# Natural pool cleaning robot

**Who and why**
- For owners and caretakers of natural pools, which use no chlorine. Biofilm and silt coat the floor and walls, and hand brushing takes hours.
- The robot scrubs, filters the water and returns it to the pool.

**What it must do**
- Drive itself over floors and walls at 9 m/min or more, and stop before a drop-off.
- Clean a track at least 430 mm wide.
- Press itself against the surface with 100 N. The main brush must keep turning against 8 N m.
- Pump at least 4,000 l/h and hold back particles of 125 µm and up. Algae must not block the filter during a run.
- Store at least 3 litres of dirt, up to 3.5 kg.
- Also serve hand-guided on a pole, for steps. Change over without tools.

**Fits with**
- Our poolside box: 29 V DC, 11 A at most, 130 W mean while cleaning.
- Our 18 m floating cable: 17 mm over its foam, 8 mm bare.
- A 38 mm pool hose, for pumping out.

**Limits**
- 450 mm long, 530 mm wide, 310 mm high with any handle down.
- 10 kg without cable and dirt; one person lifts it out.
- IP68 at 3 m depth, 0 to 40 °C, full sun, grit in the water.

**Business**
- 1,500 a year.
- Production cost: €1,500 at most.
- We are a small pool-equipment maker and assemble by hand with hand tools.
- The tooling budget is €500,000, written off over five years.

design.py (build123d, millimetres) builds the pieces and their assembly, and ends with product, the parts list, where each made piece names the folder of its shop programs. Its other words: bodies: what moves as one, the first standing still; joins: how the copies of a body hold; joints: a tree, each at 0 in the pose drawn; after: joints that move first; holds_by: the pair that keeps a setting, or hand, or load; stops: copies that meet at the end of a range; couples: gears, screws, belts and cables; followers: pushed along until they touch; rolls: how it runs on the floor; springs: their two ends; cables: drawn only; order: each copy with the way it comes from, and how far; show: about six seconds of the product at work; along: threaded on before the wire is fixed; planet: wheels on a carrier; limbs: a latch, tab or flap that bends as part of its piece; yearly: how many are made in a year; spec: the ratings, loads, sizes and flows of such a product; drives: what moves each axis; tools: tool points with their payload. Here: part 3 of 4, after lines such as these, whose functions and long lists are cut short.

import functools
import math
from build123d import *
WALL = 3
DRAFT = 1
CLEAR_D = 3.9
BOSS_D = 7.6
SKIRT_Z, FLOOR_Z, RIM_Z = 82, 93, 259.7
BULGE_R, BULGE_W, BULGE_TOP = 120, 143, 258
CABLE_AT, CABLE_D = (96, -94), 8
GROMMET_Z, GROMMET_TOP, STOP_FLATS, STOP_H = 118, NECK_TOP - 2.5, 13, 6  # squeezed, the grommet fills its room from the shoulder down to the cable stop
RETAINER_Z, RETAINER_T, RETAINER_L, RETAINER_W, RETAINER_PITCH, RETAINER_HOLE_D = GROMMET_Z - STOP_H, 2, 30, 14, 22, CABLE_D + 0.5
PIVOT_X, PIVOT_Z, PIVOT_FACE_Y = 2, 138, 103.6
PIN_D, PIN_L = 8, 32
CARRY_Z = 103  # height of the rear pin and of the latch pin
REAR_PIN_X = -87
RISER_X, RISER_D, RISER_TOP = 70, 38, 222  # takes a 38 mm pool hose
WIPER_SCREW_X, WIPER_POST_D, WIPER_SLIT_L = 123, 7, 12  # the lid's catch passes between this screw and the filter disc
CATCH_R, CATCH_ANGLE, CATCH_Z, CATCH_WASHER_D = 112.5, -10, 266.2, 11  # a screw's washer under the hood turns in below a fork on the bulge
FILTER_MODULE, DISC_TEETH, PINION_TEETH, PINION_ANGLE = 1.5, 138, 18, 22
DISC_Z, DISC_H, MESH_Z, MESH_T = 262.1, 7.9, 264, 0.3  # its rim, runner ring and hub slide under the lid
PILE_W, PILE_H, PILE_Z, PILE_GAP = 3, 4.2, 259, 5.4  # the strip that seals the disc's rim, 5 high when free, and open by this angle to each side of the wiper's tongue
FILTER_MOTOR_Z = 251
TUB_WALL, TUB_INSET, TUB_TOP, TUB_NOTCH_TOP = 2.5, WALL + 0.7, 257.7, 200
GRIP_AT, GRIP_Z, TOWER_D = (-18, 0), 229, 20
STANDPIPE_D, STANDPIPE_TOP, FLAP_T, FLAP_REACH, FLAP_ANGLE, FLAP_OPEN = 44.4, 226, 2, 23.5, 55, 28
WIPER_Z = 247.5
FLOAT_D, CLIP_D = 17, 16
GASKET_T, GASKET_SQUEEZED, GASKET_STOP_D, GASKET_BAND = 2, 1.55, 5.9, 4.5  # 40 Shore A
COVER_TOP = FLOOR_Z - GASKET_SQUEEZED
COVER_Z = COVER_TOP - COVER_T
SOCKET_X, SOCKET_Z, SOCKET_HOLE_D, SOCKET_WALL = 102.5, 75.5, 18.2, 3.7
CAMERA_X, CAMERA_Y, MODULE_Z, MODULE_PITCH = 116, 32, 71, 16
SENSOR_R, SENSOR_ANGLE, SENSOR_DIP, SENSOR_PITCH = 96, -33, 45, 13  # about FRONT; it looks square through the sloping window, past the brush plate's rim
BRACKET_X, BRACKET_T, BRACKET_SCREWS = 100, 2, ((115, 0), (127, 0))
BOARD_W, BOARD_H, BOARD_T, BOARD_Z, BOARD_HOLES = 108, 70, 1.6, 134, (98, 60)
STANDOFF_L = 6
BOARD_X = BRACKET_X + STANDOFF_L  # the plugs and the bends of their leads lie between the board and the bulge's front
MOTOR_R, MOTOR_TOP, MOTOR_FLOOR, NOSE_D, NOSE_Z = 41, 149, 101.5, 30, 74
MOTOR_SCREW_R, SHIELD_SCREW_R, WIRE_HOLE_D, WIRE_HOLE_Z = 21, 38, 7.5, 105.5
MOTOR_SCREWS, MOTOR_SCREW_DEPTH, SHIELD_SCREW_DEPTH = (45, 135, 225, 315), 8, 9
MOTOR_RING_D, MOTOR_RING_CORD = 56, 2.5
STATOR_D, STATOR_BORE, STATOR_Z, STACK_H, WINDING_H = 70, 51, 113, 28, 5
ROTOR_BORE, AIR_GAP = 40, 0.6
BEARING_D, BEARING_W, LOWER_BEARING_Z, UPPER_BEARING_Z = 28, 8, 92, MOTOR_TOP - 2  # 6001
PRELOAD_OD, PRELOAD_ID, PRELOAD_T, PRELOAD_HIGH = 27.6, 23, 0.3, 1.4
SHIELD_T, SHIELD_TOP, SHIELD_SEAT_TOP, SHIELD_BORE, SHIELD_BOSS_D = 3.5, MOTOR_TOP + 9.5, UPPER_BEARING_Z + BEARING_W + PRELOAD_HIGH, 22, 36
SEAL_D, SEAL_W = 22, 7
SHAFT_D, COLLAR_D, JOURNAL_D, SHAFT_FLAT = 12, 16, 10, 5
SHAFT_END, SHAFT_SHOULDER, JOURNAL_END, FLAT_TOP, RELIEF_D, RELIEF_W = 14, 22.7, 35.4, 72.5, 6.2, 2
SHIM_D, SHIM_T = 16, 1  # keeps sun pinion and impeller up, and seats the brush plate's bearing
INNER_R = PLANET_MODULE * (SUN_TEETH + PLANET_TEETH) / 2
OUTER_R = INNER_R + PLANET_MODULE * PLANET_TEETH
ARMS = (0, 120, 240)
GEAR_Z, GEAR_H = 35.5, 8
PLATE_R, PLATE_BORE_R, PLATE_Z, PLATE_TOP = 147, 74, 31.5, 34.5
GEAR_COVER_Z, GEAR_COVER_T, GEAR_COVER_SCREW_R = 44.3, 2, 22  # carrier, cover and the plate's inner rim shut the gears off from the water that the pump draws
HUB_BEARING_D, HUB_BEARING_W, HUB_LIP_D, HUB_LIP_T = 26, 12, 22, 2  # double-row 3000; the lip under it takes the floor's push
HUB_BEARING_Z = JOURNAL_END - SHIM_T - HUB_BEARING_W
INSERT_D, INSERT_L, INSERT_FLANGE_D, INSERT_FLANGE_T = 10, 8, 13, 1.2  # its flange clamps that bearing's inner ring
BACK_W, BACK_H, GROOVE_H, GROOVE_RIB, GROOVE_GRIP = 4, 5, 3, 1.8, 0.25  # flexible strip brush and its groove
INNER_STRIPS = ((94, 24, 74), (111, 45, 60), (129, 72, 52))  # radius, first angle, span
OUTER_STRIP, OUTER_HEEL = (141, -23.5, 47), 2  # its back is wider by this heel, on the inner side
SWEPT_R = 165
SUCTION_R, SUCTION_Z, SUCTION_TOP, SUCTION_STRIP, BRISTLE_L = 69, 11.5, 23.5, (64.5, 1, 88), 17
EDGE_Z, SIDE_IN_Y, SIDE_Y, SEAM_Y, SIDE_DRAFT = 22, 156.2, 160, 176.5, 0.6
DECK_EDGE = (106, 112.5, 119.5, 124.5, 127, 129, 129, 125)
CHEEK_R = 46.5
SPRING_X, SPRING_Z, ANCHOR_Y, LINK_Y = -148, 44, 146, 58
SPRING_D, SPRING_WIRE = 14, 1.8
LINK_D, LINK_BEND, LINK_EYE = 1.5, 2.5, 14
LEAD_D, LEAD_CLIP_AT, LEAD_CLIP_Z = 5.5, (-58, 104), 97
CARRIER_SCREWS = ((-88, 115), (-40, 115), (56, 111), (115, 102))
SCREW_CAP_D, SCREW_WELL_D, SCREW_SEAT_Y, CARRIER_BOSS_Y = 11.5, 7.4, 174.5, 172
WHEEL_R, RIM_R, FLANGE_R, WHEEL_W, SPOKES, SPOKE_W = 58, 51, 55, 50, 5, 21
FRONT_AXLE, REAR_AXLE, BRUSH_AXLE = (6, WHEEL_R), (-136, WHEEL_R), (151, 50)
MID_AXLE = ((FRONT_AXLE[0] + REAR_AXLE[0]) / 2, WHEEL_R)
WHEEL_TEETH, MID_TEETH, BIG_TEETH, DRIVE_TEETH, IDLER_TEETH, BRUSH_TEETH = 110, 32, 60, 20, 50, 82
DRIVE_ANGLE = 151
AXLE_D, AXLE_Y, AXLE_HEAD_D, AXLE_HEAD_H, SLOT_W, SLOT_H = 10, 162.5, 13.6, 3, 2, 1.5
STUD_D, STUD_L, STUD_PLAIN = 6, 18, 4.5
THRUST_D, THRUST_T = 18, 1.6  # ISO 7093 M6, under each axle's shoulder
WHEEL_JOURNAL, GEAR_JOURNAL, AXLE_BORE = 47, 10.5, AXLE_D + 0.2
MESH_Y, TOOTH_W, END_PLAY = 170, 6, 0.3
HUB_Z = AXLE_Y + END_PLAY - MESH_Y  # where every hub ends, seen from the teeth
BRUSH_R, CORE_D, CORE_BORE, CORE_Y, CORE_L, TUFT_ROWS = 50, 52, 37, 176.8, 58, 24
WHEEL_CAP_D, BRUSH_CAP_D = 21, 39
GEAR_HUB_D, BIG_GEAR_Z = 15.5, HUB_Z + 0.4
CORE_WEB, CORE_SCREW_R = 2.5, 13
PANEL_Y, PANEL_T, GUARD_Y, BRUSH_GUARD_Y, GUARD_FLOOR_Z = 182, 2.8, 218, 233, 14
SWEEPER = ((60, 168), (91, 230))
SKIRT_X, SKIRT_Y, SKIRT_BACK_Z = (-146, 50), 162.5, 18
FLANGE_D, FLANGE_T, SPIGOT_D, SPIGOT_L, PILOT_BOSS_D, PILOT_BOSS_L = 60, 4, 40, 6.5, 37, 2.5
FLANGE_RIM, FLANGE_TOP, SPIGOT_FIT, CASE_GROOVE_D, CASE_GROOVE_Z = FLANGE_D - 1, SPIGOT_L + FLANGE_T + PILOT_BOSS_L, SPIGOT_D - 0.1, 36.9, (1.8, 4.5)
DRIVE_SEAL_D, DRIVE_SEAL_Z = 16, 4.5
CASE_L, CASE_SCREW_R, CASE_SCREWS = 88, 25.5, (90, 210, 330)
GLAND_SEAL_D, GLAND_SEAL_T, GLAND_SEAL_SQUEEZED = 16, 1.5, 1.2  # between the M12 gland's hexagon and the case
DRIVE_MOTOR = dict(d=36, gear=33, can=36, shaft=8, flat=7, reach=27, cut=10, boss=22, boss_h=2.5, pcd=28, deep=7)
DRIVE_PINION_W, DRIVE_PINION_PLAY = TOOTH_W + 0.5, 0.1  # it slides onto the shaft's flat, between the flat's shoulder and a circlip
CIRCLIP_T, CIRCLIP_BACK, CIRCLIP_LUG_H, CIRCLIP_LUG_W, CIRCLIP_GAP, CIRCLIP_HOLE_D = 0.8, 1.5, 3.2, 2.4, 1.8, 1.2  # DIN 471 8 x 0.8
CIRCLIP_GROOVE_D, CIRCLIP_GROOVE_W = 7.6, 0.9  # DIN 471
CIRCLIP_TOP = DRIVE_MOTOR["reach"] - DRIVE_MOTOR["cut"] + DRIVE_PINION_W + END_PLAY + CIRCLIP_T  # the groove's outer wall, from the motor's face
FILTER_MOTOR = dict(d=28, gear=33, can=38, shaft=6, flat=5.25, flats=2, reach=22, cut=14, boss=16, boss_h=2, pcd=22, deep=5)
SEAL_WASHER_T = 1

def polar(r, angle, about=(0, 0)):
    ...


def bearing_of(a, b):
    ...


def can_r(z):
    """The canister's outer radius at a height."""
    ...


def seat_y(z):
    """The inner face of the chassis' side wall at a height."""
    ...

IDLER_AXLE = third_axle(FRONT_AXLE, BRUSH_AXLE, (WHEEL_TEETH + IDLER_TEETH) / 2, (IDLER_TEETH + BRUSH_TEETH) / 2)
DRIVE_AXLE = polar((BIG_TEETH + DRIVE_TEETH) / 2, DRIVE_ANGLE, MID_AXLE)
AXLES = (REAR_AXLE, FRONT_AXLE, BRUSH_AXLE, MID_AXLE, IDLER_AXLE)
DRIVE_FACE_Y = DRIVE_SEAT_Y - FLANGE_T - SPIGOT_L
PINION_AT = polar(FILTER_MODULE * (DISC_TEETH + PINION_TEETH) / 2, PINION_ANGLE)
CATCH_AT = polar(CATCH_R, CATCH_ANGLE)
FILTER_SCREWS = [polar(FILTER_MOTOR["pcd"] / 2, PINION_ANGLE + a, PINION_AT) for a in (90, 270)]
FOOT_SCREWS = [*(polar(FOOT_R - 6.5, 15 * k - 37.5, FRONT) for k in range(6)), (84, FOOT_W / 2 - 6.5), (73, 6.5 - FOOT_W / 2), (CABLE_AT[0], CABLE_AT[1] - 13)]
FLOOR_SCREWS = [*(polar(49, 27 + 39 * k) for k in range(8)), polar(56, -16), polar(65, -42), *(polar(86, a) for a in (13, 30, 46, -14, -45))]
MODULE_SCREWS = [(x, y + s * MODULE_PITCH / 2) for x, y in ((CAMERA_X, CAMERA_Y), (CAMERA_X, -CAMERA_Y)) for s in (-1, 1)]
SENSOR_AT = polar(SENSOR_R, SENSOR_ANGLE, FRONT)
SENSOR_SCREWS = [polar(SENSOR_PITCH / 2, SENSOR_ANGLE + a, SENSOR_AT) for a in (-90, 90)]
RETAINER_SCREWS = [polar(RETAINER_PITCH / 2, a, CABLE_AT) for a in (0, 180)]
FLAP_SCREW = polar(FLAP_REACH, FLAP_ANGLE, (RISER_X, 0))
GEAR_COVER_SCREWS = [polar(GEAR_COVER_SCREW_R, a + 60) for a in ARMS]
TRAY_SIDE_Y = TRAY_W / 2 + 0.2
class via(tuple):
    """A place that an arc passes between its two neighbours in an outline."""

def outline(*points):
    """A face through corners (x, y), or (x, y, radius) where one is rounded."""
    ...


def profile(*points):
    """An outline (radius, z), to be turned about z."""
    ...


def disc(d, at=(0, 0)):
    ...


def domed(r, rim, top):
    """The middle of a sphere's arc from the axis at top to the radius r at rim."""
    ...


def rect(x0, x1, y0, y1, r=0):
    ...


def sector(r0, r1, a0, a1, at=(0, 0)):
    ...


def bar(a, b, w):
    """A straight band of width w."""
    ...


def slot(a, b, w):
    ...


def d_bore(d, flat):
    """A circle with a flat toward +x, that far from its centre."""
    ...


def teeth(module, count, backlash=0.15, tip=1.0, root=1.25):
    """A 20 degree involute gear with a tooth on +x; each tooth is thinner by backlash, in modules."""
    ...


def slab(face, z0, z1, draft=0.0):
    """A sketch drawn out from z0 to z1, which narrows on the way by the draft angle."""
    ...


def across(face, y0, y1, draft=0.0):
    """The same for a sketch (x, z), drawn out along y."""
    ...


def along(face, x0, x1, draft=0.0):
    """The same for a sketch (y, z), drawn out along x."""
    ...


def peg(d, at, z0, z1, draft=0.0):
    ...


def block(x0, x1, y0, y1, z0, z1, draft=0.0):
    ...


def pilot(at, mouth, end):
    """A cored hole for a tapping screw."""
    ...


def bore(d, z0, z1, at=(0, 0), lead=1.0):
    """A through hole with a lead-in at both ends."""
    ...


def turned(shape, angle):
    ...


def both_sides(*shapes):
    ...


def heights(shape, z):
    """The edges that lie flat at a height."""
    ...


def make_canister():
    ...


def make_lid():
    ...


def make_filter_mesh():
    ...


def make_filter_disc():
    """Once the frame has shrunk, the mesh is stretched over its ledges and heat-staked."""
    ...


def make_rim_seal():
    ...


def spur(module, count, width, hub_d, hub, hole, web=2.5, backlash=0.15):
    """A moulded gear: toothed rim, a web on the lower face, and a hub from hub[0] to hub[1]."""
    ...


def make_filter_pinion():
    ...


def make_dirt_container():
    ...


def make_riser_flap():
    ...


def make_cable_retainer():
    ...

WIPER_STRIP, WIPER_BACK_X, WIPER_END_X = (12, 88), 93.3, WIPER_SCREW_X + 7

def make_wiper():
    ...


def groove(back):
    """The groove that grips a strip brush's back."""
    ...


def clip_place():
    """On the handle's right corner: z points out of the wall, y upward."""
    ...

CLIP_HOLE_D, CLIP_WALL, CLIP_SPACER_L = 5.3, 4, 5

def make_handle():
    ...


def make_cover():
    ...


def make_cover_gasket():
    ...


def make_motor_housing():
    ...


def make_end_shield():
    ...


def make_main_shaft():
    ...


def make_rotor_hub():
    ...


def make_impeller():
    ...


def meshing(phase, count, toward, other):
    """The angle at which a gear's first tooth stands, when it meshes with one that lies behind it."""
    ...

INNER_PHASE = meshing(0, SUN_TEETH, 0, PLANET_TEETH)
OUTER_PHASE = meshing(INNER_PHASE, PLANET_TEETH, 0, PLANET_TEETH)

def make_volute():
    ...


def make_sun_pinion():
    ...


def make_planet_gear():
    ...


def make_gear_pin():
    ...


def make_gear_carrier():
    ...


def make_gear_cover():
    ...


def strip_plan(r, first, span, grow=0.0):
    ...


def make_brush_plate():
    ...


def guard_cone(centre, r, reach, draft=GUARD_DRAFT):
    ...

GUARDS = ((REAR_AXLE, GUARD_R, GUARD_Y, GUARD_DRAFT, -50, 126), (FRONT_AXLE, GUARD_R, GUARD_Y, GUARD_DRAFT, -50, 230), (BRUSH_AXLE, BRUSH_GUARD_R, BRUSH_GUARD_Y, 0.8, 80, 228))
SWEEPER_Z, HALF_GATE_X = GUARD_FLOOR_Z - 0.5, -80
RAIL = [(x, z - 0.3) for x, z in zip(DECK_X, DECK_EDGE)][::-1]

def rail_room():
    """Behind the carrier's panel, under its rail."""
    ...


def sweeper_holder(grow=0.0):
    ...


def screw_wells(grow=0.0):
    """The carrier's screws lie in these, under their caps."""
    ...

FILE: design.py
@functools.cache
def make_left_carrier():
    y0, y1, floor = SEAM_Y, PANEL_Y, GUARD_FLOOR_Z
    inner = y1 - PANEL_T
    plan = outline((-136, 100), (-166, 114), (-164, 120.7), *RAIL, (161, 103.4), polar(CHEEK_R - 0.5, 32, BRUSH_AXLE), via(polar(CHEEK_R - 0.5, -45, BRUSH_AXLE)),
                   polar(CHEEK_R - 0.5, -128, BRUSH_AXLE), (-136, floor + 0.2))
    with BuildPart() as carrier:
        add(across(plan, y0, y1, DRAFT))
        rail = carrier.faces().sort_by(Axis.Y)[-1].edges().filter_by(lambda e: e.center().Z > 104.9 and e.center().X > -150)
        chamfer(rail, 1.5)
        add(rail_room(), mode=Mode.SUBTRACT)
        add([across(disc(SCREW_CAP_D + 0.3, p), inner + 1, CARRIER_BOSS_Y - 1.5, DRAFT) for p in CARRIER_SCREWS])
        add([across(rect(58, 112, 80, 96), y0 + 0.6, inner + 1), across(rect(-92, -38, 88, 106), y0 + 0.6, inner + 1)])
        add([across(rect(50, 120, 83, 93.5, 1), y1 + 1, inner + 0.3, 12), across(rect(-100, -30, 92, 103.5, 1), y1 + 1, inner + 0.3, 12)], mode=Mode.SUBTRACT)  # flute under the rail
        # guards over the wheels and the brush, and the floors between them
        for centre, r, reach, draft, a0, a1 in GUARDS:
            span = across(sector(30, 80, a0, a1, centre), inner, reach + 1, DRAFT).split(Plane.XY.offset(floor + 0.6))
            add(guard_cone(centre, r, reach, draft) & span)
        for (centre, r, reach, draft, *_), depth, ends in ((GUARDS[0], 4, (112, 126)), (GUARDS[2], 11, (80, 96))):
            add(guard_cone(centre, r, reach, draft) & across(sector(r - depth, 80, *ends, centre), y0, inner))
        tray_side = lambda reach: outline((inner, floor - 0.2), (reach, floor + 0.4), (reach, floor + 2.4), (inner, floor + 3))
        add([along(tray_side(GUARD_Y), -96, -34), along(tray_side(BRUSH_GUARD_Y), 46, 116) & slab(outline((40, 170), (120, 170), (120, 240), (88, 240), (84, GUARD_Y), (40, GUARD_Y)), 0, 30)])
        add(across(outline((105.4, floor + 1), (109, floor + 1), (105.4, floor + 6.5)), inner, BRUSH_GUARD_Y, 0.6))  # blunts the sharp corner behind the brush's guard
        add([guard_cone(c, r - PANEL_T, reach + 1) for c, r, reach, *_ in GUARDS[:2]], mode=Mode.SUBTRACT)
        centre, r, reach, *_ = GUARDS[2]
        add([across(disc(2 * (r - PANEL_T - 0.7), centre), y1, reach + 1, -0.6), across(disc(CORE_D + 3, centre), y0 - 1, y1 + 1)], mode=Mode.SUBTRACT)
        add(slab(sweeper_holder(), floor + 2.3, SWEEPER_Z - GROOVE_H, DRAFT) - along(outline((160, floor + 1.8), (y1, floor + 2.2), (y1, 30), (160, 30)), 40, 120))
        add([block(x, x + 19, 187, 203, floor + 3.2, floor - 1, -DRAFT) for x in (MID_AXLE[0] - 20, MID_AXLE[0] + 1)], mode=Mode.SUBTRACT)  # grit falls out here
        add(slab(groove(bar(*SWEEPER, BACK_W)), SWEEPER_Z - 5, SWEEPER_Z), mode=Mode.SUBTRACT)
        add(across(rect(HALF_GATE_X - 4, HALF_GATE_X + 4, 120, DECK_EDGE[-2] - 0.6), y0 - 1, y0 + 0.6, 5), mode=Mode.SUBTRACT)  # room for the mark of the half's gate
        add([across(disc(BOSS_D + 0.2, p), CARRIER_BOSS_Y, CARRIER_BOSS_Y - 2, -8) for p in CARRIER_SCREWS], mode=Mode.SUBTRACT)  # sockets that find the half's bosses
        add([*screw_wells(), *(across(disc(CLEAR_D, p), CARRIER_BOSS_Y - 1, y0) for p in CARRIER_SCREWS)], mode=Mode.SUBTRACT)
    return carrier.part


def make_right_carrier():
    with BuildPart() as carrier:
        add(make_left_carrier())
        mirror(about=Plane.XZ, mode=Mode.REPLACE)
    return carrier.part


def wheel_window(grow=0.0, r=45.5):
    """The opening between two spokes, on +x."""
    half, side = 180 / SPOKES, SPOKE_W / 2 - grow
    apex, reach = side / math.sin(math.radians(half)), half - math.degrees(math.asin(side / r))
    ends = (2,) if r < RIM_R - 3 else ()
    return outline((apex, 0, 2 + grow), (*polar(r, -reach), *ends), via((r, 0)), (*polar(r, reach), *ends))


JOURNAL_TOP = AXLE_Y + WHEEL_JOURNAL - END_PLAY - MESH_Y
TYRE_Z, TYRE_W, TYRE_BORE = 8.2, 38.5, 2 * RIM_R - 4  # the bore as cut, before it is stretched on


def cored_bore(top):
    """The tapered hole that is reamed to the axle's bore."""
    middle = (HUB_Z + top) / 2
    return [peg(AXLE_BORE - 0.55, (0, 0), middle, z, -0.5) for z in (HUB_Z, top)]

@functools.cache
def wheel_moulding():
    face, windows = WHEEL_W - WALL, [180 / SPOKES + k * 360 / SPOKES for k in range(SPOKES)]
    with BuildPart() as wheel:
        add([slab(wheel_window(1.9, RIM_R - 1.5), face + 1, 12, 0.6).rotate(Axis.Z, a) for a in windows])
        add([slab(wheel_window(-0.2, RIM_R + 2), 11, face, 0.6).rotate(Axis.Z, a) for a in windows], mode=Mode.SUBTRACT)
        add([slab(bar(polar(6.5, a), polar(18.8, a), 2.4), face + 1, 14, 0.6) for a in windows])
        add(slab(teeth(1, WHEEL_TEETH), 0, TOOTH_W) - peg(103.4, (0, 0), -1, TOOTH_W + 1))
        revolve(profile((51.7, TOOTH_W - 0.5), (53.5, TOOTH_W - 0.5), (53.5, TOOTH_W), (FLANGE_R + 0.8, TOOTH_W), (FLANGE_R + 0.8, TYRE_Z - 0.5), (RIM_R, TYRE_Z - 0.1), (RIM_R, face - 0.2), (FLANGE_R, face + 0.2),
                        (FLANGE_R, WHEEL_W, 1.5), (0, WHEEL_W), (0, HUB_Z), (7.4, HUB_Z), (8, JOURNAL_TOP - WALL), (11.6, JOURNAL_TOP - WALL), (11.8, face),
                        (RIM_R - 2.7, face), (RIM_R - 2.1, TOOTH_W - 0.5)), Axis.Z)
        add([slab(wheel_window(), face, WHEEL_W + 1, -3).rotate(Axis.Z, a) for a in windows], mode=Mode.SUBTRACT)
        for a in (k * 360 / SPOKES for k in range(SPOKES)):
            add([slab(slot(polar(17, a), polar(38, a), 3.4), WHEEL_W - 0.5, WHEEL_W + 1), peg(4, polar(44, a), WHEEL_W - 0.7, WHEEL_W + 1)], mode=Mode.SUBTRACT)
        add([*cored_bore(JOURNAL_TOP), peg(WHEEL_CAP_D - 2.96, (0, 0), WHEEL_W, JOURNAL_TOP, 0.5)], mode=Mode.SUBTRACT)
    return wheel.part


def reamed(moulding):
    with BuildPart() as part:
        add(moulding)
        add(peg(AXLE_BORE, (0, 0), HUB_Z, JOURNAL_TOP), mode=Mode.SUBTRACT)
    return part.part


@functools.cache
def make_wheel():
    return reamed(wheel_moulding())


def make_tyre():
    with BuildPart() as tyre:
        extrude(disc(2 * WHEEL_R) - disc(TYRE_BORE), TYRE_W, dir=(0, 0, 1))
    return tyre.part


def cap(d, rise, stem_d, stem_l):
    with BuildPart() as part:
        r, stem = d / 2, stem_d / 2 + 0.35
        revolve(profile((0, rise + 0.8), domed(r, 0.8, rise + 0.8), (r, 0.8), (r, 0), (stem, 0), (stem, -3), (stem - 0.7, -stem_l), (stem - 1.9, -stem_l), (stem - 2.1, -0.8),
                        domed(stem - 2.1, -0.8, rise - 1.2), (0, rise - 1.2)), Axis.Z)
    return part.part


def make_wheel_cap():
    return cap(WHEEL_CAP_D, 2, WHEEL_CAP_D - 3, 5)


def make_screw_cap():
    return cap(SCREW_CAP_D, 2, SCREW_WELL_D - 0.2, 4.2)


def make_brush_cap():
    return cap(BRUSH_CAP_D, 4.2, CORE_BORE, 5)


def axle(journal):
    """A stub axle: M6 stud below z = 0, journal, and a slotted head."""
    r, head, top = AXLE_D / 2, AXLE_HEAD_D / 2, journal + AXLE_HEAD_H
    with BuildPart() as part:
        revolve(profile((0, -STUD_L), (STUD_D / 2 - 0.6, -STUD_L), (STUD_D / 2, 0.6 - STUD_L), (STUD_D / 2, 0), (r - 0.3, 0), (r, 0.3), (r, journal), (head, journal), (head, top), (0, top)), Axis.Z)
        add(block(-10, 10, -SLOT_W / 2, SLOT_W / 2, top - SLOT_H, top + 1), mode=Mode.SUBTRACT)
    return part.part


def make_wheel_axle():
    return axle(WHEEL_JOURNAL)


def make_gear_axle():
    return axle(GEAR_JOURNAL)


GEAR_HUB_TOP = AXLE_Y + GEAR_JOURNAL - END_PLAY - MESH_Y


def make_idler():
    with BuildPart() as idler:
        add(spur(1, IDLER_TEETH, TOOTH_W, GEAR_HUB_D, (HUB_Z, GEAR_HUB_TOP), bore(AXLE_BORE, HUB_Z, GEAR_HUB_TOP, lead=1.1), web=2.2))
    return idler.part


def make_stepped_gear():
    low = BIG_GEAR_Z
    with BuildPart() as gear:
        add([slab(teeth(1, BIG_TEETH), low, low + TOOTH_W), slab(teeth(1, MID_TEETH), low + TOOTH_W - 1, TOOTH_W)])
        add([peg(BIG_TEETH - 7, (0, 0), low, low + TOOTH_W - 2.4, 2), peg(MID_TEETH - 7, (0, 0), TOOTH_W, low + TOOTH_W, 2)], mode=Mode.SUBTRACT)
        add([peg(GEAR_HUB_D, (0, 0), low + TOOTH_W - 1, z, DRAFT) for z in (HUB_Z, GEAR_HUB_TOP)])
        add(bore(AXLE_BORE, HUB_Z, GEAR_HUB_TOP, lead=1.1), mode=Mode.SUBTRACT)
    return gear.part


def make_drive_pinion():
    shaft = DRIVE_MOTOR["shaft"]
    with BuildPart() as pinion:
        extrude(teeth(1, DRIVE_TEETH), DRIVE_PINION_W, dir=(0, 0, 1))
        add(slab(d_bore(shaft + DRIVE_PINION_PLAY, DRIVE_MOTOR["flat"] - shaft / 2 + DRIVE_PINION_PLAY / 2), -1, TOOTH_W + 2), mode=Mode.SUBTRACT)
        add([peg(1.8, polar(6.2, a), 0, TOOTH_W - 1.5, 2) for a in range(0, 360, 45)], mode=Mode.SUBTRACT)
    return pinion.part


@functools.cache
def brush_hub_moulding():
    r, top = CORE_BORE / 2, JOURNAL_TOP
    with BuildPart() as hub:
        add(slab(teeth(1, BRUSH_TEETH), 0, TOOTH_W) - peg(BRUSH_TEETH - 7, (0, 0), -1, TOOTH_W + 1, 2))
        revolve(profile((r - 2.6, TOOTH_W - 2.5), (BRUSH_TEETH / 2 - 3, TOOTH_W - 2.5), (BRUSH_TEETH / 2 - 3, TOOTH_W), (r - 0.1, TOOTH_W), (r - 0.45, top - 1), (r - 1, top),
                        (0, top), (0, HUB_Z), (7.4, HUB_Z), (8, top - 2.5), (r - 3.2, top - 2.5)), Axis.Z)
        add([slab(disc(BOSS_D - 0.8, polar(CORE_SCREW_R, a)) + bar(polar(6.8, a), polar(r - 2, a), 2), top - 1, top - 10.2, DRAFT) for a in ARMS])  # bosses for the screws of the brush's core
        add([*cored_bore(top), *(pilot(polar(CORE_SCREW_R, a), top, top - 8) for a in ARMS)], mode=Mode.SUBTRACT)
    return hub.part


@functools.cache
def make_brush_hub():
    return reamed(brush_hub_moulding())


def make_drive_flange():
    r, root, rim, boss, top, (z0, z1) = SPIGOT_FIT / 2, CASE_GROOVE_D / 2, FLANGE_RIM / 2, PILOT_BOSS_D / 2, FLANGE_TOP, CASE_GROOVE_Z
    recess, deep, seat = DRIVE_MOTOR["boss"] / 2, DRIVE_MOTOR["boss_h"] + 0.5, DRIVE_SEAL_D / 2
    with BuildPart() as flange:  # carries the motor and its lip seal; groove for an O-ring 37 x 2
        revolve(profile((seat, deep), (recess, deep), (recess, 0.4), (recess + 0.4, 0), (r - 0.5, 0), (r, 0.5), (r, z0), (root, z0), (root, z1), (r, z1), (r, SPIGOT_L), (rim, SPIGOT_L), (rim, SPIGOT_L + FLANGE_T),
                        (boss, SPIGOT_L + FLANGE_T), (boss, top - 0.5), (boss - 0.5, top), (seat + 0.4, top), (seat, top - 0.4)), Axis.Z)
        add([peg(3.2, polar(DRIVE_MOTOR["pcd"] / 2, a), 0, top) for a in MOTOR_SCREWS], mode=Mode.SUBTRACT)
        add([peg(CLEAR_D, polar(CASE_SCREW_R, a), SPIGOT_L, top) for a in CASE_SCREWS], mode=Mode.SUBTRACT)
    return flange.part


def make_drive_case():
    r, end = SPIGOT_D / 2, SPIGOT_L - CASE_L
    with BuildPart() as case:
        revolve(profile((r + 2.6, SPIGOT_L), (r + 1.4, end, 3), (0, end), (0, end + WALL), (r - 1.2, end + WALL, 1), (r, -0.5), (r + 0.06, SPIGOT_L - 0.8), (r + 0.5, SPIGOT_L)), Axis.Z)
        add([slab(slot(polar(r + 4.6, a), polar(CASE_SCREW_R, a), BOSS_D), SPIGOT_L, SPIGOT_L - 13, DRAFT) for a in CASE_SCREWS])
        add([*(pilot(polar(CASE_SCREW_R, a), SPIGOT_L, SPIGOT_L - 14) for a in CASE_SCREWS), peg(12.2, (0, 0), end - 1, end + WALL + 1)], mode=Mode.SUBTRACT)  # M12 gland
    return case.part


# Board and bracket

BOARD_SCREWS = [(u * BOARD_HOLES[0] / 2, v * BOARD_HOLES[1] / 2) for u in (-1, 1) for v in (-1, 1)]
BRACKET_FOOT_W, BRACKET_FOOT_X, BRACKET_CORNER, STANDOFF_HOLE = 20, 133, 3, 4.2


def make_control_board():
    with BuildPart() as board:
        with BuildSketch():
            RectangleRounded(BOARD_W, BOARD_H, 2)
            with Locations(*BOARD_SCREWS):
                Circle(1.6, mode=Mode.SUBTRACT)
        extrude(amount=BOARD_T)
    return board.part


def make_board_bracket():
    t, x, z = BRACKET_T, BRACKET_X, FLOOR_Z
    low, top = BOARD_Z - BOARD_H / 2, BOARD_Z + BOARD_H / 2
    with BuildPart() as bracket:
        add(along(rect(-BOARD_W / 2, BOARD_W / 2, low, top, BRACKET_CORNER), x, x + t))
        add(across(outline((x, low + 1), (x, z, 2 * t), (BRACKET_FOOT_X, z), (BRACKET_FOOT_X, z + t), (x + t, z + t, t), (x + t, low + 1)), -BRACKET_FOOT_W / 2, BRACKET_FOOT_W / 2))
        add([*(along(disc(STANDOFF_HOLE, (u, BOARD_Z + v)), x - 1, x + 3) for u, v in BOARD_SCREWS), *(peg(CLEAR_D, p, z - 1, z + 3) for p in BRACKET_SCREWS)], mode=Mode.SUBTRACT)
    return bracket.part


# Bought parts


def ring(outer, bore, z0, z1):
    with BuildPart() as part:
        revolve(profile((bore / 2, z0), (outer / 2, z0), (outer / 2, z1), (bore / 2, z1)), Axis.Z)
    return part.part


def bearing_rings():
    middle = BEARING_W / 2
    with BuildPart() as inner:
        add(ring(17.1, SHAFT_D, 0, BEARING_W))
        add(ring(18, 16.5, middle - 0.8, middle + 0.8), mode=Mode.SUBTRACT)
    with BuildPart() as outer:
        add([ring(BEARING_D, 17.2, 0, BEARING_W), ring(18, 16.6, middle - 0.75, middle + 0.75)])
    return inner.part, outer.part


def pan_screw(d, length, head_d, head_h, point=0.4, tip=None):
    with BuildPart() as screw:
        revolve(profile((0, -length), (tip or d / 2 - point, -length), (d / 2, point - length), (d / 2, 0), (head_d / 2, 0), (head_d / 2, head_h, 0.55 * head_h), (0, head_h)), Axis.Z)
        add([turned(block(-0.28 * head_d, 0.28 * head_d, -0.4, 0.4, 0.35 * head_h, head_h), a) for a in (0, 90)], mode=Mode.SUBTRACT)
    return screw.part


def dowel(d, length):
    with BuildPart() as pin:
        Cylinder(d / 2, length, align=(Align.CENTER, Align.CENTER, Align.MIN))
        chamfer(pin.edges().filter_by(GeomType.CIRCLE), 0.5)
    return pin.part


def make_pull_dowel():
    with BuildPart() as pin:  # the M5 thread faces the barrel's inside, from where the pin is drawn
        add(dowel(PIN_D, PIN_L))
        add(peg(5, (0, 0), 0, 8), mode=Mode.SUBTRACT)
    return pin.part


def make_tapping_screw(length=16):
    return pan_screw(3.5, length, 6.6, 2.9, 2.8, 0.35)


def make_m3_screw(length=8):
    return pan_screw(3, length, 5.6, 2.4)


def hex_nut(d, flats, height, collar=0.0):
    with BuildPart() as nut:
        with BuildSketch():
            RegularPolygon(flats / 2, 6, major_radius=False)
        extrude(amount=height)
        if collar:
            add(peg(0.94 * flats, (0, 0), height, height + collar, 20))
        add(peg(d, (0, 0), 0, height + collar), mode=Mode.SUBTRACT)
    return nut.part


def wave_line(radius):
    wave = (PRELOAD_HIGH - PRELOAD_T) / 2
    return Edge.make_spline([(*polar(radius, a), wave + wave * math.cos(math.radians(3 * a))) for a in range(0, 360, 10)], periodic=True)


def make_wave_washer():
    with BuildPart() as washer:
        extrude(Face.make_surface_from_curves(wave_line(PRELOAD_ID / 2), wave_line(PRELOAD_OD / 2)), amount=PRELOAD_T, dir=(0, 0, 1))
    return washer.part


def make_suction_insert():
    with BuildPart() as insert:
        add([ring(INSERT_FLANGE_D, 8, -INSERT_FLANGE_T, 0), ring(INSERT_D, 8, -INSERT_FLANGE_T - INSERT_L, -INSERT_FLANGE_T)])
    return insert.part


def make_container_grip():
    with BuildPart() as grip:
        add([peg(14, (0, 0), 0, 20), across(rect(-7, 7, 14, 26, 4), -31.5, 31.5)])
        add(peg(5, (0, 0), 0, 12), mode=Mode.SUBTRACT)
    return grip.part


def o_ring(bore, cord):
    with BuildPart() as part:
        Torus((bore + cord) / 2, cord / 2)
    return part.part


def lip_seal(d, outer, w):
    """Its open side, with the spring, faces +z."""
    r, h = d / 2, (outer - d) / 2
    section = [(0.93, 0), (1, 0.1), (1, 0.9), (0.93, 1), (0.74, 1), (0.72, 0.28), (0.42, 0.28), (0.48, 0.88), (0.3, 0.95), (0, 0.76), (0, 0.68), (0.28, 0.28), (0.3, 0)]
    with BuildPart() as seal:
        revolve(profile(*((r + a * h, b * w) for a, b in section)), Axis.Z)
    return seal.part


def make_stator():
    with BuildPart() as stack:
        add(ring(STATOR_D, STATOR_BORE, 0, STACK_H))
        with Locations((0, 0, STACK_H / 2)), PolarLocations(STATOR_BORE / 2, 18):
            Box(2.4, 1.2, STACK_H, mode=Mode.SUBTRACT)
    return stack.part


def make_windings():
    outer, inner = STATOR_D - 4, STATOR_BORE + 2.6
    with BuildPart() as windings:
        add([ring(outer, inner, z, z + WINDING_H) for z in (-WINDING_H, STACK_H)])
        with Locations((0, 0, -WINDING_H), (0, 0, STACK_H + WINDING_H)), PolarLocations((outer + inner) / 4, 18):
            Box(9, 1, 1.5 * WINDING_H, mode=Mode.SUBTRACT)
    return windings.part


def make_hall_board():
    with BuildPart() as board:
        add(slab(sector(STATOR_BORE / 2 + 0.4, 32, 60, 240), -WINDING_H - 1.2, -WINDING_H))
        add([turned(block(STATOR_BORE / 2 + 0.15, STATOR_BORE / 2 + 1.15, -1.4, 1.4, -WINDING_H - 0.5, -0.2), 150 + a) for a in (-12, 0, 12)])
    return board.part


def make_rotor():
    outer = STATOR_BORE - 2 * AIR_GAP
    with BuildPart() as rotor:
        add(ring(outer, ROTOR_BORE, -2, STACK_H + 2))
        with Locations((0, 0, STACK_H / 2)), PolarLocations(outer / 2, 20):
            Box(5, 0.5, STACK_H + 4, mode=Mode.SUBTRACT)
    return rotor.part


def gear_motor(d, gear, can, shaft, boss, boss_h, pcd, deep, **_):
    with BuildPart() as motor:
        revolve(profile((0, -gear - can), (d / 2 - 0.15, -gear - can, 1), (d / 2 - 0.15, -gear), (d / 2, -gear), (d / 2, 0), (boss / 2, 0), (boss / 2, boss_h),
                        (shaft / 2 + 0.05, boss_h), (shaft / 2 + 0.05, -deep), (0, -deep)), Axis.Z)
        add([peg(3, polar(pcd / 2, a), -deep, 0) for a in MOTOR_SCREWS], mode=Mode.SUBTRACT)
        add([block(x - 0.25, x + 0.25, -1.4, 1.4, -gear - can - 3, -gear - can + 1) for x in (-d / 3, d / 3)])
    return motor.part


def gear_motor_shaft(shaft, flat, reach, cut, deep, flats=1, **_):
    with BuildPart() as part:
        add(peg(shaft, (0, 0), -deep, reach))
        chamfer(heights(part.part, reach), 0.4)
        add([turned(block(flat - shaft / 2, shaft, -shaft, shaft, reach - cut, reach), 180 * k) for k in range(flats)], mode=Mode.SUBTRACT)
    return part.part


def make_drive_motor_shaft():
    with BuildPart() as shaft:  # the motor is ordered with the groove; the lip seal goes over groove and flat on a fitting sleeve
        add(gear_motor_shaft(**DRIVE_MOTOR))
        add(ring(DRIVE_MOTOR["shaft"] + 1, CIRCLIP_GROOVE_D, CIRCLIP_TOP - CIRCLIP_GROOVE_W, CIRCLIP_TOP), mode=Mode.SUBTRACT)
    return shaft.part


def make_pinion_retainer():
    """A circlip as it sits in its groove, with its gap toward -y."""
    r, lug_x = CIRCLIP_GROOVE_D / 2, (CIRCLIP_GAP + CIRCLIP_LUG_W) / 2
    hole_y = -math.sqrt((r + CIRCLIP_LUG_H - CIRCLIP_HOLE_D) ** 2 - lug_x ** 2)
    with BuildPart() as circlip:
        with BuildSketch():
            with Locations((0, 0.2 * CIRCLIP_BACK)):
                Circle(r + 0.8 * CIRCLIP_BACK)  # it thins toward its lugs
            with Locations((-lug_x, -0.6 * r), (lug_x, -0.6 * r)):
                Rectangle(CIRCLIP_LUG_W, r + CIRCLIP_LUG_H, align=(Align.CENTER, Align.MAX))
            Circle(r + CIRCLIP_LUG_H, mode=Mode.INTERSECT)
            Circle(r, mode=Mode.SUBTRACT)
            Rectangle(CIRCLIP_GAP, r + 2 * CIRCLIP_LUG_H, align=(Align.CENTER, Align.MAX), mode=Mode.SUBTRACT)
            with Locations((-lug_x, hole_y), (lug_x, hole_y)):
                Circle(CIRCLIP_HOLE_D / 2, mode=Mode.SUBTRACT)  # for the pliers
        extrude(amount=CIRCLIP_T)
    return circlip.part


def motor_threads(pcd, deep, **_):
    return [{"male": False, "d": 3, "pitch": 0.5, "from": [*polar(pcd / 2, a), 0], "to": [*polar(pcd / 2, a), -deep]} for a in MOTOR_SCREWS]


SPRING_COILS = 28
HOOK_R = (SPRING_D - SPRING_WIRE) / 2
SPRING_L = ANCHOR_Y + 1.75 - (LINK_Y - LINK_D / 2)  # inside its hooks


def make_spring():
    first, wire = SPRING_D - 2.5 * SPRING_WIRE, SPRING_WIRE / 2
    pitch = (SPRING_L - 2 * first) / SPRING_COILS
    coils = [p for k in range(SPRING_COILS) for p in ((HOOK_R + 0.2, first + k * pitch), via((HOOK_R + wire, first + (k + 0.5) * pitch)))]
    with BuildPart() as spring:
        revolve(profile(*coils, (HOOK_R + 0.2, SPRING_L - first), (HOOK_R - wire, SPRING_L - first), (HOOK_R - wire, first)), Axis.Z)
        for z, s in ((HOOK_R - wire, -1), (SPRING_L - HOOK_R + wire, 1)):
            with BuildLine(Plane.XZ) as hook:
                Line((s * (HOOK_R - 0.1), z - s * 5.5), (s * (HOOK_R - 0.1), z))
                ThreePointArc((s * (HOOK_R - 0.1), z), (0, z + s * (HOOK_R - 0.1) + s * 0.1), polar(HOOK_R - 0.1, 110 + 90 * s, (0, z)))
            with BuildSketch(Plane((s * (HOOK_R - 0.1), 0, z - s * 5.5))):
                Circle(wire)
            sweep(path=hook.line)
    return spring.part


def make_spring_link():
    y, r = LINK_Y - LINK_BEND, LINK_BEND
    with BuildPart() as link:  # wire rope, which bends round the hinge when the chassis opens
        with BuildLine() as path:
            Line((0, LINK_EYE - y, 2 * r), (0, -y, 2 * r))
            ThreePointArc((0, -y, 2 * r), (0, -y - r, r), (0, -y, 0))
            Line((0, -y, 0), (0, y, 0))
            ThreePointArc((0, y, 0), (0, y + r, r), (0, y, 2 * r))
            Line((0, y, 2 * r), (0, y - LINK_EYE, 2 * r))
        with BuildSketch(Plane((0, LINK_EYE - y, 2 * r), z_dir=(0, 1, 0))):
            Circle(LINK_D / 2)
        sweep(path=path.line)
        add(both_sides(across(slot((0, 0), (0, 2 * r), 3), y - LINK_EYE - 1, y - LINK_EYE + 5)))
    return link.part


def make_gland():
    with BuildPart() as gland:
        revolve(profile((3.2, -8), (6, -8), (6, 5.5), (8.35, 5.5), (8.35, 17), (6, 22), (3.2, 22)), Axis.Z)
        add(hex_nut(6.4, 15, 3.5))
    return gland.part


def make_socket():
    with BuildPart() as socket:  # M18 x 0.75 in the wall, M16 x 0.75 for the plug's nut
        revolve(profile((0, -10), (9, -10), (9, 0), (11, 0), (11, 2.5), (8, 2.5), (8, 10), (6.2, 10), (6.2, 3), (0, 3)), Axis.Z)
    return socket.part


def make_plug():
    with BuildPart() as plug:
        revolve(profile((0, 0.8), (6, 0.8), (6, 7.5), (8, 7.5), (8, 0.5), (10, 0.5), (10, 16), (9, 16), (9, 18), (9.5, 18), (9.5, 31), (8.5, 32), (7, 46), (0, 46)), Axis.Z)
        # slots of the bend relief
        add([turned(slab(sector(6.2, 11, 12, 168), z, z + 1.6), a + 90 * k) for k, z in enumerate((33.5, 36.5, 39.5, 42.5)) for a in (0, 180)], mode=Mode.SUBTRACT)
    return plug.part


def make_camera():
    with BuildPart() as camera:  # its lens looks forward and down, through the arch
        add(block(-6, 6, -12, 12, 0, 2))
        add(block(-6, 6, -4, 4, 1, 11))
        add(Location((2, 0, 5), (0, 130, 0)) * peg(7, (0, 0), 0, 11))
        add([peg(CLEAR_D, (0, s * MODULE_PITCH / 2), -1, 3) for s in (-1, 1)], mode=Mode.SUBTRACT)
    return camera.part


def make_drop_sensor():
    with BuildPart() as sensor:  # its head looks forward and down, at the floor ahead of the corner brushes
        ends = [(0, s * SENSOR_PITCH / 2) for s in (-1, 1)]
        add([slab(slot(*ends, 7.2), 0, 2), block(-3.4, 3.4, -2.9, 2.9, 1, 12), Location((0, 0, 8), (0, 90 + SENSOR_DIP, 0)) * peg(5, (0, 0), 0, 8)])
        add([peg(CLEAR_D, p, -1, 3) for p in ends], mode=Mode.SUBTRACT)
    return sensor.part


LEAD_CLIP_D = 12  # diameter of the cable or bundle that it holds
LEAD_CLIP_W = 10  # width of the band
LEAD_CLIP_T = 1.2  # thickness of the band
LEAD_CLIP_BEND = 1  # inner radius of the upper leg's bend
LEAD_CLIP_HOLE = 4.4  # screw hole
LEAD_CLIP_HX = 14.0  # from the cable's axis to the screw
LEAD_CLIP_END = 19.0  # from the cable's axis to the legs' end


def make_lead_clip_band():
    r, b = LEAD_CLIP_D / 2 + LEAD_CLIP_T / 2, LEAD_CLIP_BEND + LEAD_CLIP_T / 2  # to the middle of the band: the loop, the upper leg's bend
    zl, zu = r + LEAD_CLIP_T / 2, 1.5 * LEAD_CLIP_T + 0.2
    fall = math.asin((zl - zu - b) / (r + b))
    xb = (r + b) * math.cos(fall)
    deg = math.degrees(fall)
    with BuildPart() as band:
        with BuildLine(Plane.XZ) as path:
            Line((LEAD_CLIP_END, LEAD_CLIP_T / 2), (0, LEAD_CLIP_T / 2))
            CenterArc((0, zl), r, -90, -270 - deg)
            CenterArc((xb, zu + b), b, 180 - deg, 90 + deg)
            Line((xb, zu), (LEAD_CLIP_END, zu))
        with BuildSketch(Plane(origin=(LEAD_CLIP_END, 0, LEAD_CLIP_T / 2), x_dir=(0, 1, 0), z_dir=(-1, 0, 0))):
            Rectangle(LEAD_CLIP_W, LEAD_CLIP_T)
        sweep(path=path.line)
        with Locations((LEAD_CLIP_HX, 0)):
            Cylinder(LEAD_CLIP_HOLE / 2, 10, mode=Mode.SUBTRACT)
        fillet(band.edges().filter_by(Axis.Z).group_by(Axis.X)[-1], 0.4 * LEAD_CLIP_W)  # the legs' rounded ends
    return band.part


CLIP_REACH, CLIP_BAND, CLIP_W = 14, 0.8, 12


def make_cable_clip():
    """Its screw stands at the origin, and passes through both legs."""
    d, band, w = CLIP_D, CLIP_BAND, CLIP_W / 2
    loop = (CLIP_REACH, d / 2 + band)
    with BuildPart() as clip:
        add(across(disc(d + 2 * band, loop), -w, w))
        add(slab(outline((CLIP_REACH, -w), (CLIP_REACH, w), (0, w), via((-w, 0)), (0, -w)), 0, 2 * band))
        add([across(disc(d, loop), -w - 1, w + 1), peg(CLIP_HOLE_D, (0, 0), -1, 3)], mode=Mode.SUBTRACT)
    return clip.part


TUFT_PITCH, TUFT_W = 3.6, 2.7


def tuft_root(at, z):
    """The section in which a row of tufts is anchored in its back."""
    return outline((at - 0.6, z), (at + 0.6, z), (at + 0.6, z + 1.5), (at + 1.5, z + 1.5), (at + 1.5, z + 3), (at - 1.5, z + 3), (at - 1.5, z + 1.5), (at - 0.6, z + 1.5))


def curved_root(r, first, span, top):
    return turned(Solid.revolve(Plane.XZ * tuft_root(r, top - BACK_H), span - 2, Axis.Z), first + 1)


def curved_back(r, first, span, top):
    with BuildPart() as back:
        add(slab(strip_plan(r, first, span), top - BACK_H, top))
        add(curved_root(r, first, span, top), mode=Mode.SUBTRACT)
    return back.part


def curved_bristles(r, first, span, top, lean=0.0, spread=2.2):
    """A row of tufts from the back's underside down to the floor."""
    root, count = top - BACK_H, round(math.radians(span) * r / TUFT_PITCH)
    tuft = across(outline((r - 1.3, root), (r + lean - spread, 0), (r + lean + spread, lean / 12), (r + 1.3, root)), -TUFT_W / 2, TUFT_W / 2)
    with BuildPart() as bristles:
        add([curved_root(r, first, span, top), *(turned(tuft, first + (k + 0.5) * span / count) for k in range(count))])
    return bristles.part


def straight_back(length):
    with BuildPart() as back:
        add(block(0, length, -BACK_W / 2, BACK_W / 2, -BACK_H, 0))
        add(along(tuft_root(0, -BACK_H), 1.5, length - 1.5), mode=Mode.SUBTRACT)
    return back.part


def straight_bristles(length, height, lean=0.0):
    count, root = round(length / TUFT_PITCH), -BACK_H
    section = outline((-1.3, root), (lean - 1.6, -height), (lean + 1.6, -height), (1.3, root))
    with BuildPart() as bristles:
        add([along(tuft_root(0, root), 1.5, length - 1.5), *(along(section, x - TUFT_W / 2, x + TUFT_W / 2) for x in ((k + 0.5) * length / count for k in range(count)))])
    return bristles.part


def tuft_anchor():
    return slab(disc(CORE_D + 0.6) - disc(CORE_D - 5), 7.5, 8.5)


def make_brush_core():
    with BuildPart() as core:
        web = JOURNAL_TOP + MESH_Y - CORE_Y
        add([ring(CORE_D, CORE_BORE, 0, CORE_L), ring(CORE_BORE + 1, AXLE_HEAD_D + 1.4, web, web + CORE_WEB)])
        add([peg(CLEAR_D, polar(CORE_SCREW_R, a), web - 1, web + CORE_WEB + 1) for a in range(0, 360, 60)], mode=Mode.SUBTRACT)
        add(tuft_anchor(), mode=Mode.SUBTRACT)
    return core.part


def make_brush_tufts():
    """Staggered rows of tufts; the outermost lean outward to reach into the corner."""
    r, tufts = CORE_D / 2, []
    for k in range(TUFT_ROWS):
        for z in (10 + 4.2 * (k % 2) + 8.4 * n for n in range(6 - k % 2)):
            lean = max(z - 30, 0) * 0.85
            length = (BRUSH_R - 0.2 - r - 4.1 * math.sin(math.radians(lean))) / math.cos(math.radians(lean))
            tufts.append(turned(Location((r, 0, z), (0, 90 - lean, 0)) * Solid.make_cone(2, 4.1, length + 2, Plane.XY.offset(-2)), k * 360 / TUFT_ROWS))
    with BuildPart() as bristles:
        add([tuft_anchor(), *(turned(block(r - 1, r + 0.3, -0.5, 0.5, 8, 53), k * 360 / TUFT_ROWS) for k in range(TUFT_ROWS)), *tufts])
        add(peg(CORE_D, (0, 0), 0, CORE_L) - tuft_anchor(), mode=Mode.SUBTRACT)
    return bristles.part


# Places

SIDES = (1, -1)  # left, right
FLIP = Rot(180, 0, 0)


def up(at, z, angle=0.0):
    return Location((*at, z), (0, 0, angle))


def side(s, at, y, angle=0.0):
    """On a cross axis through (x, z): z points outward, x at an angle from forward toward up."""
    return Plane((at[0], s * y, at[1]), x_dir=(polar(1, angle)[0], 0, polar(1, angle)[1]), z_dir=(0, s, 0)).location


def upright(x, u=0.0, v=0.0):
    return Plane.YZ.location * Location((u, BOARD_Z + v, x))


def gear_angles(front, rear):
    """The angles of one side's gears, from those of its wheels' spokes."""
    mid = meshing(front, WHEEL_TEETH, 180, MID_TEETH)
    fit, step = meshing(mid, MID_TEETH, 180, WHEEL_TEETH), 360 / WHEEL_TEETH
    idler = meshing(front, WHEEL_TEETH, bearing_of(FRONT_AXLE, IDLER_AXLE), IDLER_TEETH)
    return dict(front=front, rear=fit + step * round((rear - fit) / step), mid=mid, idler=idler, drive=meshing(mid, BIG_TEETH, DRIVE_ANGLE, DRIVE_TEETH),
                brush=meshing(idler, IDLER_TEETH, bearing_of(IDLER_AXLE, BRUSH_AXLE), BRUSH_TEETH))


ANGLES = {1: gear_angles(54, 28), -1: gear_angles(35, 25)}
WHEELS = [side(s, at, MESH_Y, ANGLES[s][name]) for s in SIDES for name, at in (("front", FRONT_AXLE), ("rear", REAR_AXLE))]
DRIVES = [side(s, DRIVE_AXLE, DRIVE_FACE_Y, 90 + 90 * s) for s in SIDES]
BRUSHES = [side(s, BRUSH_AXLE, MESH_Y, ANGLES[s]["brush"]) for s in SIDES]
AXLE_SEATS = [side(s, p, seat_y(p[1] + 6)) * FLIP for s in SIDES for p in AXLES]
FLANGE_SCREWS = [d * up(polar(DRIVE_MOTOR["pcd"] / 2, a), FLANGE_TOP) for d in DRIVES for a in MOTOR_SCREWS]
PINION_PHASE = meshing(0, DISC_TEETH, PINION_ANGLE, PINION_TEETH)
SOCKET = side(1, (SOCKET_X, SOCKET_Z), TRAY_SIDE_Y)
SWEEPERS = [up((SWEEPER[0][0], s * SWEEPER[0][1]), SWEEPER_Z, s * bearing_of(*SWEEPER)) for s in SIDES]
SKIRTS = [up((SKIRT_X[0], SKIRT_Y), SKIRT_BACK_Z + BACK_H), up((SKIRT_X[1], -SKIRT_Y), SKIRT_BACK_Z + BACK_H, 180)]
WIPER_BRUSH = up((WIPER_STRIP[0], 0), WIPER_Z + 2.5) * FLIP
SUCTION_BACK_Z = BRISTLE_L + BACK_H
LEAD_CLIP = up(LEAD_CLIP_AT, LEAD_CLIP_Z, 90) * FLIP
PINION_Y = AXLE_Y + END_PLAY + 0.2
FLAP_TOP = STANDPIPE_TOP + 0.85 * FLAP_T  # under its washer
ANCHORS = [up((SPRING_X, s * ANCHOR_Y), SPRING_Z - SPRING_WIRE / 2) * FLIP for s in SIDES]

if __name__ == "__main__":
    long_screw, short_screw, m3x8, m3x12, m3x20 = make_tapping_screw(), make_tapping_screw(9.5), make_m3_screw(), make_m3_screw(12), make_m3_screw(20)
    seal_washer, washer6, washer5, washer4 = ring(7, 3.2, 0, SEAL_WASHER_T), ring(12, 6.4, 0, 1.6), ring(10, 5.3, 0, 1), ring(9, 4.3, 0, 0.8)
    nut6, nut5, m3x10 = hex_nut(6, 10, 5.2, 1.8), hex_nut(5, 8, 4.7, 1.5), make_m3_screw(10)
    (inner_ring, outer_ring), main_seal = bearing_rings(), lip_seal(SHAFT_D, SEAL_D, SEAL_W)
    pivot_pin, gear_pin, camera, standoff, screw_cap = make_pull_dowel(), make_gear_pin(), make_camera(), ring(STANDOFF_HOLE, 3, 0, STANDOFF_L), make_screw_cap()
    tyre, wheel_cap, wheel_axle, gear_axle, idler, stepped_gear = make_tyre(), make_wheel_cap(), make_wheel_axle(), make_gear_axle(), make_idler(), make_stepped_gear()
    thrust_washer, large_washer, retainer = ring(THRUST_D, 6.4, 0, THRUST_T), ring(CATCH_WASHER_D, 3.7, 0, 0.8), make_pinion_retainer()
    core, tufts, brush_cap, spring = make_brush_core(), make_brush_tufts(), make_brush_cap(), make_spring()
    drive_motor, drive_shaft, drive_pinion, drive_flange, drive_case = gear_motor(**DRIVE_MOTOR), make_drive_motor_shaft(), make_drive_pinion(), make_drive_flange(), make_drive_case()
    drive_seal, case_ring, gland, gland_nut = lip_seal(DRIVE_MOTOR["shaft"], DRIVE_SEAL_D, SEAL_W), o_ring(37, 2), make_gland(), hex_nut(12, 15, 3)
    gland_seal = ring(GLAND_SEAL_D, 12, 0, GLAND_SEAL_T)
    backs = [curved_back(*s, PLATE_Z) for s in (*INNER_STRIPS, OUTER_STRIP)]
    bristles = [*(curved_bristles(*s, PLATE_Z) for s in INNER_STRIPS), curved_bristles(*OUTER_STRIP, PLATE_Z, SWEPT_R - OUTER_STRIP[0] - 3.3, 3)]

    suction_back, suction_bristles = curved_back(*SUCTION_STRIP, SUCTION_BACK_Z), curved_bristles(*SUCTION_STRIP, SUCTION_BACK_Z, 0, 1.5)
    sweeper_back, sweeper_bristles = straight_back(math.dist(*SWEEPER)), straight_bristles(math.dist(*SWEEPER), SWEEPER_Z - 0.5)
    skirt_back, skirt_bristles = straight_back(SKIRT_X[1] - SKIRT_X[0]), straight_bristles(SKIRT_X[1] - SKIRT_X[0], SKIRT_BACK_Z + BACK_H - 0.5, 5)
    wiper_l, centre = WIPER_STRIP[1] - WIPER_STRIP[0], (0, 0)
    assembly = Compound(children=[
        Location() * make_canister(),  # Canister-1
        Location() * make_lid(),  # Lid-1
        up(CATCH_AT, CATCH_Z) * FLIP * large_washer,  # Catch washer-1
        up(CATCH_AT, CATCH_Z - 0.8) * FLIP * short_screw,  # Catch screw-1
        up(centre, DISC_Z) * make_filter_disc(),  # Filter disc-1
        up(centre, MESH_Z) * make_filter_mesh(),  # Filter mesh-1
        up(centre, PILE_Z) * make_rim_seal(),  # Rim seal-1
        up(PINION_AT, DISC_Z, PINION_PHASE) * make_filter_pinion(),  # Filter pinion-1
        up(PINION_AT, FILTER_MOTOR_Z, PINION_ANGLE + 45) * gear_motor(**FILTER_MOTOR),  # Filter motor-1
        up(PINION_AT, FILTER_MOTOR_Z, PINION_PHASE) * gear_motor_shaft(**FILTER_MOTOR),  # Filter motor shaft-1
        up(PINION_AT, FILTER_MOTOR_Z + 2.4) * lip_seal(FILTER_MOTOR["shaft"], 12, 4.5),  # Filter shaft seal-1
        *[up(p, BULGE_TOP) * seal_washer for p in FILTER_SCREWS],  # Filter motor washer
        *[up(p, BULGE_TOP + SEAL_WASHER_T) * m3x12 for p in FILTER_SCREWS],  # Filter motor screw
        Location() * make_dirt_container(),  # Dirt container-1
        up(GRIP_AT, GRIP_Z) * make_container_grip(),  # Container grip-1
        up(GRIP_AT, GRIP_Z - TUB_WALL) * FLIP * washer5,  # Grip washer-1
        up(GRIP_AT, GRIP_Z - TUB_WALL - 1) * FLIP * pan_screw(5, 12, 9.5, 3.7, 0.6),  # Grip screw-1
        up((RISER_X, 0), STANDPIPE_TOP, FLAP_ANGLE) * make_riser_flap(),  # Riser flap-1
        up(FLAP_SCREW, FLAP_TOP) * washer4,  # Flap washer-1
        up(FLAP_SCREW, FLAP_TOP + 0.8) * short_screw,  # Flap screw-1
        Location() * make_wiper(),  # Wiper-1
        WIPER_BRUSH * straight_back(wiper_l),  # Wiper strip-1
        WIPER_BRUSH * straight_bristles(wiper_l, MESH_Z - WIPER_Z - 2.5, 4),  # Wiper bristles-1
        up((WIPER_SCREW_X, 0), DISC_Z) * large_washer,  # Wiper washer-1
        up((WIPER_SCREW_X, 0), DISC_Z + 0.8) * short_screw,  # Wiper screw-1
        Location() * make_handle(),  # Handle-1
        *[side(s, (PIVOT_X, PIVOT_Z), can_r(PIVOT_Z) - WALL + 0.3) * pivot_pin for s in SIDES],  # Pivot pin
        Location((REAR_PIN_X, 0, CARRY_Z), (0, -90, 0)) * dowel(PIN_D, PIN_L),  # Rear pin-1
        clip_place() * ring(10, CLIP_HOLE_D, 0, CLIP_SPACER_L),  # Clip spacer-1
        clip_place() * Pos(0, 0, CLIP_SPACER_L) * make_cable_clip(),  # Cable clip-1
        clip_place() * Pos(0, 0, CLIP_SPACER_L + 2 * CLIP_BAND) * pan_screw(5, 20, 9.5, 3.7, 0.6),  # Clip screw-1
        clip_place() * Pos(0, 0, -CLIP_WALL) * FLIP * washer5,  # Clip washer-1
        clip_place() * Pos(0, 0, -CLIP_WALL - 1) * FLIP * nut5,  # Clip nut-1
        up(CABLE_AT, GROMMET_TOP - 10) * ring(13, CABLE_D, 0, 10),  # Cable grommet-1
        up(CABLE_AT, RETAINER_Z) * hex_nut(CABLE_D, STOP_FLATS, STOP_H),  # Cable stop-1
        up(CABLE_AT, RETAINER_Z - RETAINER_T) * make_cable_retainer(),  # Cable retainer-1
        *[up(p, RETAINER_Z - RETAINER_T) * FLIP * short_screw for p in RETAINER_SCREWS],  # Retainer screw
        Location() * make_cover(),  # Cover-1
        up(centre, COVER_TOP - (GASKET_T - GASKET_SQUEEZED) / 2) * make_cover_gasket(),  # Cover gasket-1
        *[up(p, COVER_Z) * FLIP * long_screw for p in FOOT_SCREWS + FLOOR_SCREWS],  # Cover screw
        *[up((CAMERA_X, s * CAMERA_Y), MODULE_Z) * camera for s in SIDES],  # Camera
        up(SENSOR_AT, MODULE_Z, SENSOR_ANGLE) * make_drop_sensor(),  # Drop-off sensor-1
        *[up(p, MODULE_Z + 2) * short_screw for p in MODULE_SCREWS + SENSOR_SCREWS],  # Module screw
        SOCKET * make_socket(),  # Chassis socket-1
        SOCKET * up(centre, -SOCKET_WALL - 3) * ring(21.5, 18, 0, 3),  # Socket nut-1
        SOCKET * Pos(0, 0, 2.5) * make_plug(),  # Chassis plug-1
        Location() * make_board_bracket(),  # Board bracket-1
        *[up(p, FLOOR_Z + BRACKET_T) * short_screw for p in BRACKET_SCREWS],  # Bracket screw
        *[upright(BRACKET_X, *p) * standoff for p in BOARD_SCREWS],  # Standoff
        upright(BOARD_X) * make_control_board(),  # Control board-1
        *[upright(BOARD_X + BOARD_T, *p) * m3x8 for p in BOARD_SCREWS],  # Board screw
        Location() * make_motor_housing(),  # Motor housing-1
        up(centre, COVER_TOP + 0.95) * o_ring(MOTOR_RING_D, MOTOR_RING_CORD),  # Motor O-ring-1
        *[up(polar(MOTOR_SCREW_R, a), COVER_Z) * FLIP * m3x10 for a in MOTOR_SCREWS],  # Housing screw
        Location() * make_end_shield(),  # End shield-1
        *[up(polar(SHIELD_SCREW_R, a), MOTOR_TOP + SHIELD_T) * m3x8 for a in ARMS],  # Shield screw
        up(centre, STATOR_Z) * make_stator(),  # Main stator-1
        up(centre, STATOR_Z) * make_windings(),  # Main windings-1
        up(centre, STATOR_Z) * make_hall_board(),  # Hall sensors-1
        up(centre, STATOR_Z) * make_rotor(),  # Main rotor-1
        Location() * make_rotor_hub(),  # Rotor hub-1
        Location() * make_main_shaft(),  # Main shaft-1
        *[up(centre, z) * inner_ring for z in (LOWER_BEARING_Z, UPPER_BEARING_Z)],  # Bearing inner ring
        *[up(centre, z) * outer_ring for z in (LOWER_BEARING_Z, UPPER_BEARING_Z)],  # Bearing outer ring
        up(centre, UPPER_BEARING_Z + BEARING_W) * make_wave_washer(),  # Wave washer-1
        *[up(centre, NOSE_Z + k * (SEAL_W + 0.5)) * FLIP * main_seal for k in (2, 1)],  # Main shaft seal
        Location() * make_impeller(),  # Impeller-1
        Location() * make_volute(),  # Volute-1
        up(centre, GEAR_Z) * make_sun_pinion(),  # Sun pinion-1
        up(centre, JOURNAL_END - SHIM_T) * ring(SHIM_D, JOURNAL_D, 0, SHIM_T),  # Shaft shim-1
        up(centre, HUB_BEARING_Z) * ring(17.1, JOURNAL_D, 0, HUB_BEARING_W),  # Plate bearing inner ring-1
        up(centre, HUB_BEARING_Z) * ring(HUB_BEARING_D, 17.2, 0, HUB_BEARING_W),  # Plate bearing outer ring-1
        *[up(polar(r, a), GEAR_Z, a + phase) * make_planet_gear() for r, phase in ((INNER_R, INNER_PHASE), (OUTER_R, OUTER_PHASE)) for a in ARMS],  # Planet gear
        *[up(polar(r, a), PLATE_TOP) * gear_pin for r in (INNER_R, OUTER_R) for a in ARMS],  # Gear pin
        Location() * make_gear_carrier(),  # Gear carrier-1
        up(centre, GEAR_COVER_Z) * make_gear_cover(),  # Gear cover-1
        *[up(p, GEAR_COVER_Z + GEAR_COVER_T) * short_screw for p in GEAR_COVER_SCREWS],  # Gear cover screw
        Location() * make_brush_plate(),  # Brush plate-1
        *[up(centre, 0, a) * backs[0] for a in ARMS],  # Inner strip
